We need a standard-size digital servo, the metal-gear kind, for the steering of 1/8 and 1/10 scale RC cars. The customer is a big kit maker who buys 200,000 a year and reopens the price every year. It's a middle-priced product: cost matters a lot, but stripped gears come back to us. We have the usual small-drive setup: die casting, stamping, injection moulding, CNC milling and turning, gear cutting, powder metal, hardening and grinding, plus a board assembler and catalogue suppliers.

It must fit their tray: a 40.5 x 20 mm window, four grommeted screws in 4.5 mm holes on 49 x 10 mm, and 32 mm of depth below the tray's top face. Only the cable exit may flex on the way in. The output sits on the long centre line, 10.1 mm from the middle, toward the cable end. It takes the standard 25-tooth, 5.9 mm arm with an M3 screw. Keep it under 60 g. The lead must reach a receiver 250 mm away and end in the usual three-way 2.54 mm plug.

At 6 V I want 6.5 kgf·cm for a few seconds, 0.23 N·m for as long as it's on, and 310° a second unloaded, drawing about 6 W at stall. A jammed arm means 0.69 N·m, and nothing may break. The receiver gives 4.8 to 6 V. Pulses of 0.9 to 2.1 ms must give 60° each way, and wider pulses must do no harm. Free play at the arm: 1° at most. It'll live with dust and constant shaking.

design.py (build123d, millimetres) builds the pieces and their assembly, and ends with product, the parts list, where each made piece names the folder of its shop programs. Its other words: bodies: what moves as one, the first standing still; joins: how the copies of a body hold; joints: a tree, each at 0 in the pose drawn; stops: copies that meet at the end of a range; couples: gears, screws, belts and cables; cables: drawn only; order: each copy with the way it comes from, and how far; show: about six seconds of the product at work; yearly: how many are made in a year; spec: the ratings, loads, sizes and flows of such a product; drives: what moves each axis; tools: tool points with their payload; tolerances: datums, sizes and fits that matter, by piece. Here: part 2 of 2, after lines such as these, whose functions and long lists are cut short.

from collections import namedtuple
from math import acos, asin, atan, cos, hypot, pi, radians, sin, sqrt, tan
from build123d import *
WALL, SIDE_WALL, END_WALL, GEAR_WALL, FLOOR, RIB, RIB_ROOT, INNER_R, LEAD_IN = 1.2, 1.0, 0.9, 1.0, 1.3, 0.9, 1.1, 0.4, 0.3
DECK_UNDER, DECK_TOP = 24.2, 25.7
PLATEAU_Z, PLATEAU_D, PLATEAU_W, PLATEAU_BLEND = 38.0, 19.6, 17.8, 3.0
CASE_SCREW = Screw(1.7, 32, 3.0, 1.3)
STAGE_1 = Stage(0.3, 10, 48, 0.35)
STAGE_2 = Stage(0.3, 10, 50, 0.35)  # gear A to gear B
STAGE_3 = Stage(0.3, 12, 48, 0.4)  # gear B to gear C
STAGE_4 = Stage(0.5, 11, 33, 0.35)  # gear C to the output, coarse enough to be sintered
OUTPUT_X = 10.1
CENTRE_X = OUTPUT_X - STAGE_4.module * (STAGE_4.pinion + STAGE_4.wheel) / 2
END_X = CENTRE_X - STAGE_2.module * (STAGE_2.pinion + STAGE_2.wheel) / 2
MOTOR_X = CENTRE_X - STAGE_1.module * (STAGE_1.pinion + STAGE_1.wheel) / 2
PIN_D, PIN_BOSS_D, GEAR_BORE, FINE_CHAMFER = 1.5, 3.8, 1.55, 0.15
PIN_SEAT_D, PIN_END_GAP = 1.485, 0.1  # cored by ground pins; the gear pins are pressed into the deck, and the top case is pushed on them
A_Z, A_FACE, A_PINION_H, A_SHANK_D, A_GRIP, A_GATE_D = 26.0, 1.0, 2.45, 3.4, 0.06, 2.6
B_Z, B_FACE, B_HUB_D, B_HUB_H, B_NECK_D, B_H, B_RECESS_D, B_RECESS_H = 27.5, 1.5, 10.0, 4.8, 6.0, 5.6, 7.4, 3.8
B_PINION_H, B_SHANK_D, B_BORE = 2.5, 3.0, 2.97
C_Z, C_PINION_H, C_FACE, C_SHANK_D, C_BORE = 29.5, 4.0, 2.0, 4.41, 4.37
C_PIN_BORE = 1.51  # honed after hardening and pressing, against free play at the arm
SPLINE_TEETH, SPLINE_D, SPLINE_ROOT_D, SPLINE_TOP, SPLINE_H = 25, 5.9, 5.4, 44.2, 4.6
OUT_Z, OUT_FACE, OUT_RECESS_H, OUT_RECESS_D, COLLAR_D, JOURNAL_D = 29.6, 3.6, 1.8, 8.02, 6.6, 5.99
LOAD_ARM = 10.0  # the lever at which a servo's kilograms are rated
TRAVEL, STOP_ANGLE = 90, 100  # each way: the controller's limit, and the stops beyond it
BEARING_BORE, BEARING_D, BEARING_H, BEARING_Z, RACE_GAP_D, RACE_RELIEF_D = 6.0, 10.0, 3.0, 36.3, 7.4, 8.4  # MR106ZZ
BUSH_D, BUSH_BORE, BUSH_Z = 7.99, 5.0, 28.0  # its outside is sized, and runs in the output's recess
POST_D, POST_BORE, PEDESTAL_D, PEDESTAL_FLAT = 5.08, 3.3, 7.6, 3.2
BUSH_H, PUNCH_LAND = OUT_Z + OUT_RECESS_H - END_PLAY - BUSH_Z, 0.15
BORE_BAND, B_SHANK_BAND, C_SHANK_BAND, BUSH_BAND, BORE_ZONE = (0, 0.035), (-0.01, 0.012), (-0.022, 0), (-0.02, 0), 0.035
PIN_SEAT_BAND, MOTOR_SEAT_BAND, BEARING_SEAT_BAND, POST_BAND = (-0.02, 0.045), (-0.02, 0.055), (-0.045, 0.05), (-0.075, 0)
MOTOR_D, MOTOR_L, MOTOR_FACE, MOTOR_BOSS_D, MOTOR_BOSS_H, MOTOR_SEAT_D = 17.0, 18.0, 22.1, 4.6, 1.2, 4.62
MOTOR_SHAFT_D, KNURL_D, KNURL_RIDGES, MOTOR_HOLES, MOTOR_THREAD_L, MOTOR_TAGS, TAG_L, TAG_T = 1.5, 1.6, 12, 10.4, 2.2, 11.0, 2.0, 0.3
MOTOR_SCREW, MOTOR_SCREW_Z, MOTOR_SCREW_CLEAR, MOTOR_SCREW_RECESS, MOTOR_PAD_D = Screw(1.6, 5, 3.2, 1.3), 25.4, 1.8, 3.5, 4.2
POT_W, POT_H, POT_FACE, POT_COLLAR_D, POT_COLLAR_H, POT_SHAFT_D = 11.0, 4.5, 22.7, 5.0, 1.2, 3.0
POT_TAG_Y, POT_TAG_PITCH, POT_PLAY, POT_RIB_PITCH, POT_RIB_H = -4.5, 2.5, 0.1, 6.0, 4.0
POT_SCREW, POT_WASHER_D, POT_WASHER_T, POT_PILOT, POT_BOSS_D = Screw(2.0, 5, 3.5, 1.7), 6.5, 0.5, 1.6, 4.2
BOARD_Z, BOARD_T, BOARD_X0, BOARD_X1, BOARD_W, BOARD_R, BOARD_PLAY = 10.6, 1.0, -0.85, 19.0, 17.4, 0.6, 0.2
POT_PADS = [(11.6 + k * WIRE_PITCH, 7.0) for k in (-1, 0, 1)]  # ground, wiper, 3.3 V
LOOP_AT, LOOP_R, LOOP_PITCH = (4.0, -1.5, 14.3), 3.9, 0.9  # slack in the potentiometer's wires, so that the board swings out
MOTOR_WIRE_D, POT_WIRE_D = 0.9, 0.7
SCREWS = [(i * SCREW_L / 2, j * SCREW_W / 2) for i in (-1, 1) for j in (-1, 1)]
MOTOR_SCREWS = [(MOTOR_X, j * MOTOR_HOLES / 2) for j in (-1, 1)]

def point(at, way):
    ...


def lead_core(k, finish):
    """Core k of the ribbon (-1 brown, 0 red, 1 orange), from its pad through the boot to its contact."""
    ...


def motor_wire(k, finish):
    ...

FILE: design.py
def sensor_wire(k, finish):
    """From a tag of the potentiometer, round a loop above the board, to its pad."""
    (x, y), (loop_x, loop_y, z), r = POT_PADS[k + 1], LOOP_AT, LOOP_R - k * LOOP_PITCH
    tag_x, tag_z, bend = OUTPUT_X - k * POT_TAG_PITCH, POT_FACE - POT_H - TAG_L + 0.3, 3 * POT_WIRE_D
    return {"d": POT_WIRE_D, "finish": finish, "through": [
        point((tag_x, POT_TAG_Y, tag_z), (0, 0, -1)), point((tag_x - 1.2 * bend, loop_y - r, z), (-1, 0, 0)), point((loop_x, loop_y - r, z), (-1, 0, 0)),
        point((loop_x - r, loop_y, z), (0, 1, 0)), point((loop_x, loop_y + r, z), (1, 0, 0)),
        point((x - bend, y - bend, z), (1, 1, 0)), point((x, y, BOARD_Z + BOARD_T), (0, 0, -1))]}


def spindle(name, x, z, **more):
    return {"name": name, "type": "hinge", "on": "case", "moves": name, "at": [x, 0, z], "axis": [0, 0, 1], **more}


def mesh(follows, drive, stage, between):
    return {"follows": follows, "drive": drive, "ratio": -stage.wheel / stage.pinion, "between": between}


def fit(d, z, band, x=0, **more):
    """A round feature about an upright axis, held to a band."""
    return {"at": [x, 0, z], "d": d, "size": band, **more}


def pinion_fits(width, *shank):
    return {"features": [fit(GEAR_BORE, width / 2, BORE_BAND, position=BORE_ZONE), *shank]}


UP, DOWN = [0, 0, 1], [0, 0, -1]
MOTOR = "brushed DC motor 17 x 18, 6 V, 15000 rpm, stall 3.3 mN m at 1 A, 1.5 mm shaft with knurled end"
POTENTIOMETER = "rotary potentiometer 5 k linear, 11 mm, 220 degrees, split shaft with two flats"
BEARING = "ball bearing MR106ZZ 6x10x3"
PLUG = "JR servo plug, 3-way 2.54 mm, 3 A, with crimp contacts"
CASE = {"material": "PA6-GF30", "finish": "#262626 plastic"}

product = {
    "name": "Digital metal-gear RC servo, standard size, 6.5 kgf cm",
    "yearly": 200000,
    "pieces": {
        "Top case": {"folder": "top_case", **CASE},
        "Middle case": {"folder": "middle_case", **CASE},
        "Bottom cover": {"folder": "bottom_cover", **CASE},
        "Boot": {"folder": "boot", "material": "rubber EPDM", "finish": "black rubber"},
        "Motor pinion": {"folder": "motor_pinion", "material": "brass C360", "finish": "brass"},
        "Gear A": {"folder": "gear_a", "material": "acetal (POM)", "finish": "white plastic"},
        "Gear A pinion": {"folder": "gear_a_pinion", "material": "case-hardening steel 16MnCr5", "finish": "steel"},
        "Gear B wheel": {"folder": "gear_b_wheel", "material": "brass C360", "finish": "brass"},
        "Gear B pinion": {"folder": "gear_b_pinion", "material": "case-hardening steel 16MnCr5", "finish": "steel"},
        "Gear C wheel": {"folder": "gear_c_wheel", "material": "alloy steel 42CrMo4", "finish": "steel"},
        "Gear C pinion": {"folder": "gear_c_pinion", "material": "case-hardening steel 16MnCr5", "finish": "steel"},
        "Output gear": {"folder": "output_gear", "material": "sintered steel", "finish": "#85827e steel"},
        "Bush": {"folder": "bush", "material": "sintered bronze", "finish": "bronze"},
        "Control board": {"folder": "control_board", "material": "FR4", "finish": "green plastic"},
        "Side label": {"folder": "side_label", "material": "PET", "finish": "black plastic"},
        "Top label": {"folder": "top_label", "material": "PET", "finish": "black plastic"},
        "Motor": {"bought": MOTOR, "material": "steel", "finish": "zinc steel", "grams": 16.5, "threads": [
            {"male": False, "d": MOTOR_SCREW.d, "pitch": 0.35, "from": [0, y, 0], "to": [0, y, -MOTOR_THREAD_L]} for _, y in MOTOR_SCREWS]},
        "Motor rotor": {"bought": MOTOR, "material": "steel", "finish": "steel", "grams": 0.3},  # the shaft; the armature's mass is counted with the can
        "Potentiometer": {"bought": POTENTIOMETER, "material": "PBT-GF30", "finish": "black plastic", "grams": 1.0},
        "Potentiometer shaft": {"bought": POTENTIOMETER, "material": "acetal (POM)", "finish": "black plastic", "grams": 0.2},
        "Bearing inner ring": {"bought": BEARING, "material": "bearing steel 100Cr6", "finish": "steel", "grams": 0.25},
        "Bearing outer ring": {"bought": BEARING, "material": "bearing steel 100Cr6", "finish": "steel", "grams": 0.45},
        "Centre pin": {"bought": "hardened needle roller DIN 5402 1.5x13.8", "material": "bearing steel 100Cr6", "finish": "steel"},
        "End pin": {"bought": "hardened needle roller DIN 5402 1.5x7.8", "material": "bearing steel 100Cr6", "finish": "steel"},
        "Stop pin": {"bought": "slotted spring pin ISO 8752 2x6", "material": "spring steel", "finish": "black steel"},
        "Case screw": {"bought": "tapping screw for plastics 1.7x32, pan head 3 x 1.3, cross recess", "material": "steel", "finish": "nickel", "threads": [
            {"male": True, "d": CASE_SCREW.d, "pitch": -0.64, "from": [0, 0, 0], "to": [0, 0, -CASE_SCREW.length]}]},
        "Motor screw": {"bought": "ISO7045 M1.6x5"},  # bought with a locking patch on its thread
        "Potentiometer screw": {"bought": "washer-head tapping screw PWB 2x5, washer 6.5, cross recess", "material": "steel", "finish": "zinc steel", "threads": [
            {"male": True, "d": POT_SCREW.d, "pitch": -0.6, "from": [0, 0, 0], "to": [0, 0, -POT_SCREW.length]}]},
        "Plug": {"bought": PLUG, "material": "PBT-GF30", "finish": "black plastic", "grams": 0.25},
        "Plug contact": {"bought": PLUG, "material": "phosphor bronze", "finish": "gold", "grams": 0.07},
    },
    "bodies": {
        "case": ["Middle case-1"],
        "output": ["Output gear-1", "Stop pin-1", "Bearing inner ring-1", "Potentiometer shaft-1"],
        "gear C": ["Gear C wheel-1", "Gear C pinion-1"],
        "gear B": ["Gear B wheel-1", "Gear B pinion-1"],
        "gear A": ["Gear A-1", "Gear A pinion-1"],
        "rotor": ["Motor rotor-1", "Motor pinion-1"],
    },
    # The ball bearing is a push fit, shut in between the output's collar and its seat
    "joins": [
        ["Motor pinion-1", "Motor rotor-1", "press"],
        ["Gear A pinion-1", "Gear A-1", "press"],
        ["Gear B pinion-1", "Gear B wheel-1", "press"],
        ["Gear C pinion-1", "Gear C wheel-1", "press"],
        ["Stop pin-1", "Output gear-1", "press"],
        ["Centre pin-1", "Middle case-1", "press"],  # both pins are also shut in between their blind seats
        ["End pin-1", "Middle case-1", "press"],
        ["Bush-1", "Middle case-1", "press"],  # also shut in between its pedestal and the output gear
        ["Side label-1", "Middle case-1", "glue"],
        ["Top label-1", "Top case-1", "glue"],
    ],
    # The bores and seats keep the fine teeth in mesh; the shanks of pinions B and C carry the torque by their press fits
    "tolerances": {
        "Middle case": {"features": [
            fit(PIN_SEAT_D, DECK_TOP, PIN_SEAT_BAND, CENTRE_X), fit(PIN_SEAT_D, B_Z + B_RECESS_H - PIN_D / 2, PIN_SEAT_BAND, END_X),
            fit(MOTOR_SEAT_D, DECK_UNDER, MOTOR_SEAT_BAND, MOTOR_X), fit(POST_D, OUT_Z, POST_BAND, OUTPUT_X)]},
        "Top case": {"features": [
            *(fit(PIN_SEAT_D, PLATEAU_Z - WALL, PIN_SEAT_BAND, x) for x in (CENTRE_X, END_X)), fit(BEARING_D, PLATEAU_Z, BEARING_SEAT_BAND, OUTPUT_X)]},
        "Gear A pinion": pinion_fits(A_PINION_H),
        "Gear B pinion": pinion_fits(B_PINION_H, fit(B_SHANK_D, (B_RECESS_H - B_H) / 2, B_SHANK_BAND)),
        "Gear C pinion": {"features": [
            fit(C_PIN_BORE, C_PINION_H / 2, "H6", position=BORE_ZONE), fit(C_SHANK_D, -C_FACE / 2, C_SHANK_BAND)]},
        "Gear C wheel": {"features": [fit(C_BORE, C_FACE / 2, "H6")]},
        "Bush": {"features": [fit(BUSH_D, BUSH_H / 2, BUSH_BAND)]},
    },
    "joints": [
        spindle("output", OUTPUT_X, BEARING_Z, range=[-TRAVEL, TRAVEL]),  # pulses of 0.9 to 2.1 ms command 60 degrees each way; U1 ends wider ones at 90, short of the stops
        spindle("gear C", CENTRE_X, C_Z + C_PINION_H),
        spindle("gear B", END_X, B_Z + B_H),
        spindle("gear A", CENTRE_X, A_Z + A_FACE),
        spindle("rotor", MOTOR_X, MOTOR_FACE),
    ],
    "stops": [{"joint": "output", "at": at, "between": ["Stop pin-1", "Top case-1"]} for at in (-STOP_ANGLE, STOP_ANGLE)],
    "couples": [
        mesh("gear C", "output", STAGE_4, ["Gear C pinion-1", "Output gear-1"]),
        mesh("gear B", "gear C", STAGE_3, ["Gear B pinion-1", "Gear C wheel-1"]),
        mesh("gear A", "gear B", STAGE_2, ["Gear A pinion-1", "Gear B wheel-1"]),
        mesh("rotor", "gear A", STAGE_1, ["Motor pinion-1", "Gear A-1"]),
    ],
    # At 6 V the motor's 3.3 mN m stall at 0.69 N m through teeth, pins and wires (73%), and its 15000 rpm give 60 degrees in 0.19 s without load
    # The motor bears a third of its stall torque for good, with 0.7 W of heat; the class's 6.5 kgf cm it holds for seconds
    "drives": [{"joint": "output", "by": ["Motor-1", "Motor rotor-1"], "rated": 0.23, "peak": 0.69, "speed": 310, "brake": False}],
    # The load acts on the user's arm, level with the spline's end
    "tools": [{"on": "Output gear-1", "at": [OUTPUT_X + LOAD_ARM, 0, SPLINE_TOP], "payload_kg": 6.5}],
    # Supply: 4.8 to 6 V, 2 A at most, from the receiver by the red and brown cores to J1; it feeds the bridge Q1 to Q4 and the regulator U2.
    # Logic: 3.3 V, 10 mA, from U2; it feeds the controller U1 and the potentiometer.
    # Motor: 1 A at stall, from the bridge (4 A transistors) by two wires from J2. Potentiometer: three wires to J3, its wiper to U1's converter.
    # Command pulse: the orange core, by J1 and R1 to U1. There is no brake and no stop button.
    # U1 is programmed at TP1; its program, which also limits the travel, keeps the bridge's dead time and ends a long stall, is left out
    "cables": [
        lead_core(-1, "#6b3a2c plastic"), lead_core(0, "#e8222a plastic"), lead_core(1, "#ffa81e plastic"),
        motor_wire(0, "black plastic"), motor_wire(1, "red plastic"),
        sensor_wire(-1, "black plastic"), sensor_wire(0, "white plastic"), sensor_wire(1, "red plastic"),
    ],
    "order": [
        {"put": ["Middle case-1"]},
        {"put": ["Centre pin-1", "End pin-1"], "from": UP, "travel": 15},
        {"group": "motor", "steps": [{"put": ["Motor-1", "Motor rotor-1"]}, {"put": ["Motor pinion-1"], "from": UP, "travel": 6}]},
        {"put": ["@motor"], "from": DOWN, "travel": 25},
        {"put": ["Motor screw-1", "Motor screw-2"], "from": UP, "travel": 18},
        {"put": ["Potentiometer-1", "Potentiometer shaft-1"], "from": DOWN, "travel": 30},
        {"put": ["Potentiometer screw-1"], "from": DOWN, "travel": 20},
        {"group": "gear A", "steps": [{"put": ["Gear A-1"]}, {"put": ["Gear A pinion-1"], "from": UP, "travel": 6}]},
        {"put": ["@gear A"], "from": UP, "travel": 14},
        {"put": ["Bush-1"], "from": UP, "travel": 12},
        {"group": "gear B", "steps": [{"put": ["Gear B wheel-1"]}, {"put": ["Gear B pinion-1"], "from": UP, "travel": 6}]},
        {"put": ["@gear B"], "from": UP, "travel": 12},
        {"group": "output", "steps": [{"put": ["Output gear-1"]}, {"put": ["Stop pin-1"], "from": UP, "travel": 15}]},
        {"put": ["@output"], "from": UP, "travel": 12},
        {"group": "gear C", "steps": [{"put": ["Gear C pinion-1"]}, {"put": ["Gear C wheel-1"], "from": UP, "travel": 6}]},
        {"put": ["@gear C"], "from": UP, "travel": 16},
        {"put": ["Bearing inner ring-1", "Bearing outer ring-1"], "from": UP, "travel": 10},
        {"put": ["Top case-1"], "from": UP, "travel": 20},  # teeth and pins are greased first
        # The lead comes with its plug on and is threaded through the boot; all eight wires are soldered before the board goes in
        {"put": ["Control board-1"], "from": DOWN, "travel": 12},
        {"put": ["Boot-1"], "from": DOWN, "travel": 10},
        {"put": ["Plug-1", "Plug contact-1", "Plug contact-2", "Plug contact-3"], "from": UP, "travel": 20},
        {"put": ["Bottom cover-1"], "from": DOWN, "travel": 12},
        {"put": [f"Case screw-{k + 1}" for k in range(len(SCREWS))], "from": DOWN, "travel": 35},
        {"put": ["Side label-1"], "from": [0, -1, 0], "travel": 10},
        {"put": ["Top label-1"], "from": UP, "travel": 10},
    ],
    "show": [
        {"move": {"output": 60}, "seconds": 1}, {"move": {"output": -60}, "seconds": 1.5},
        {"move": {"output": TRAVEL}, "seconds": 1.3}, {"move": {"output": -TRAVEL}, "seconds": 1.4}, {"move": {"output": 0}, "seconds": 0.8},
    ],
    "spec": {"grams": 51, "volts": 6, "watts": 6, "loads": [{"joint": "output", "newton_metres": 0.69}],
             "mates": [["Output gear-1", "M3"]]},
}
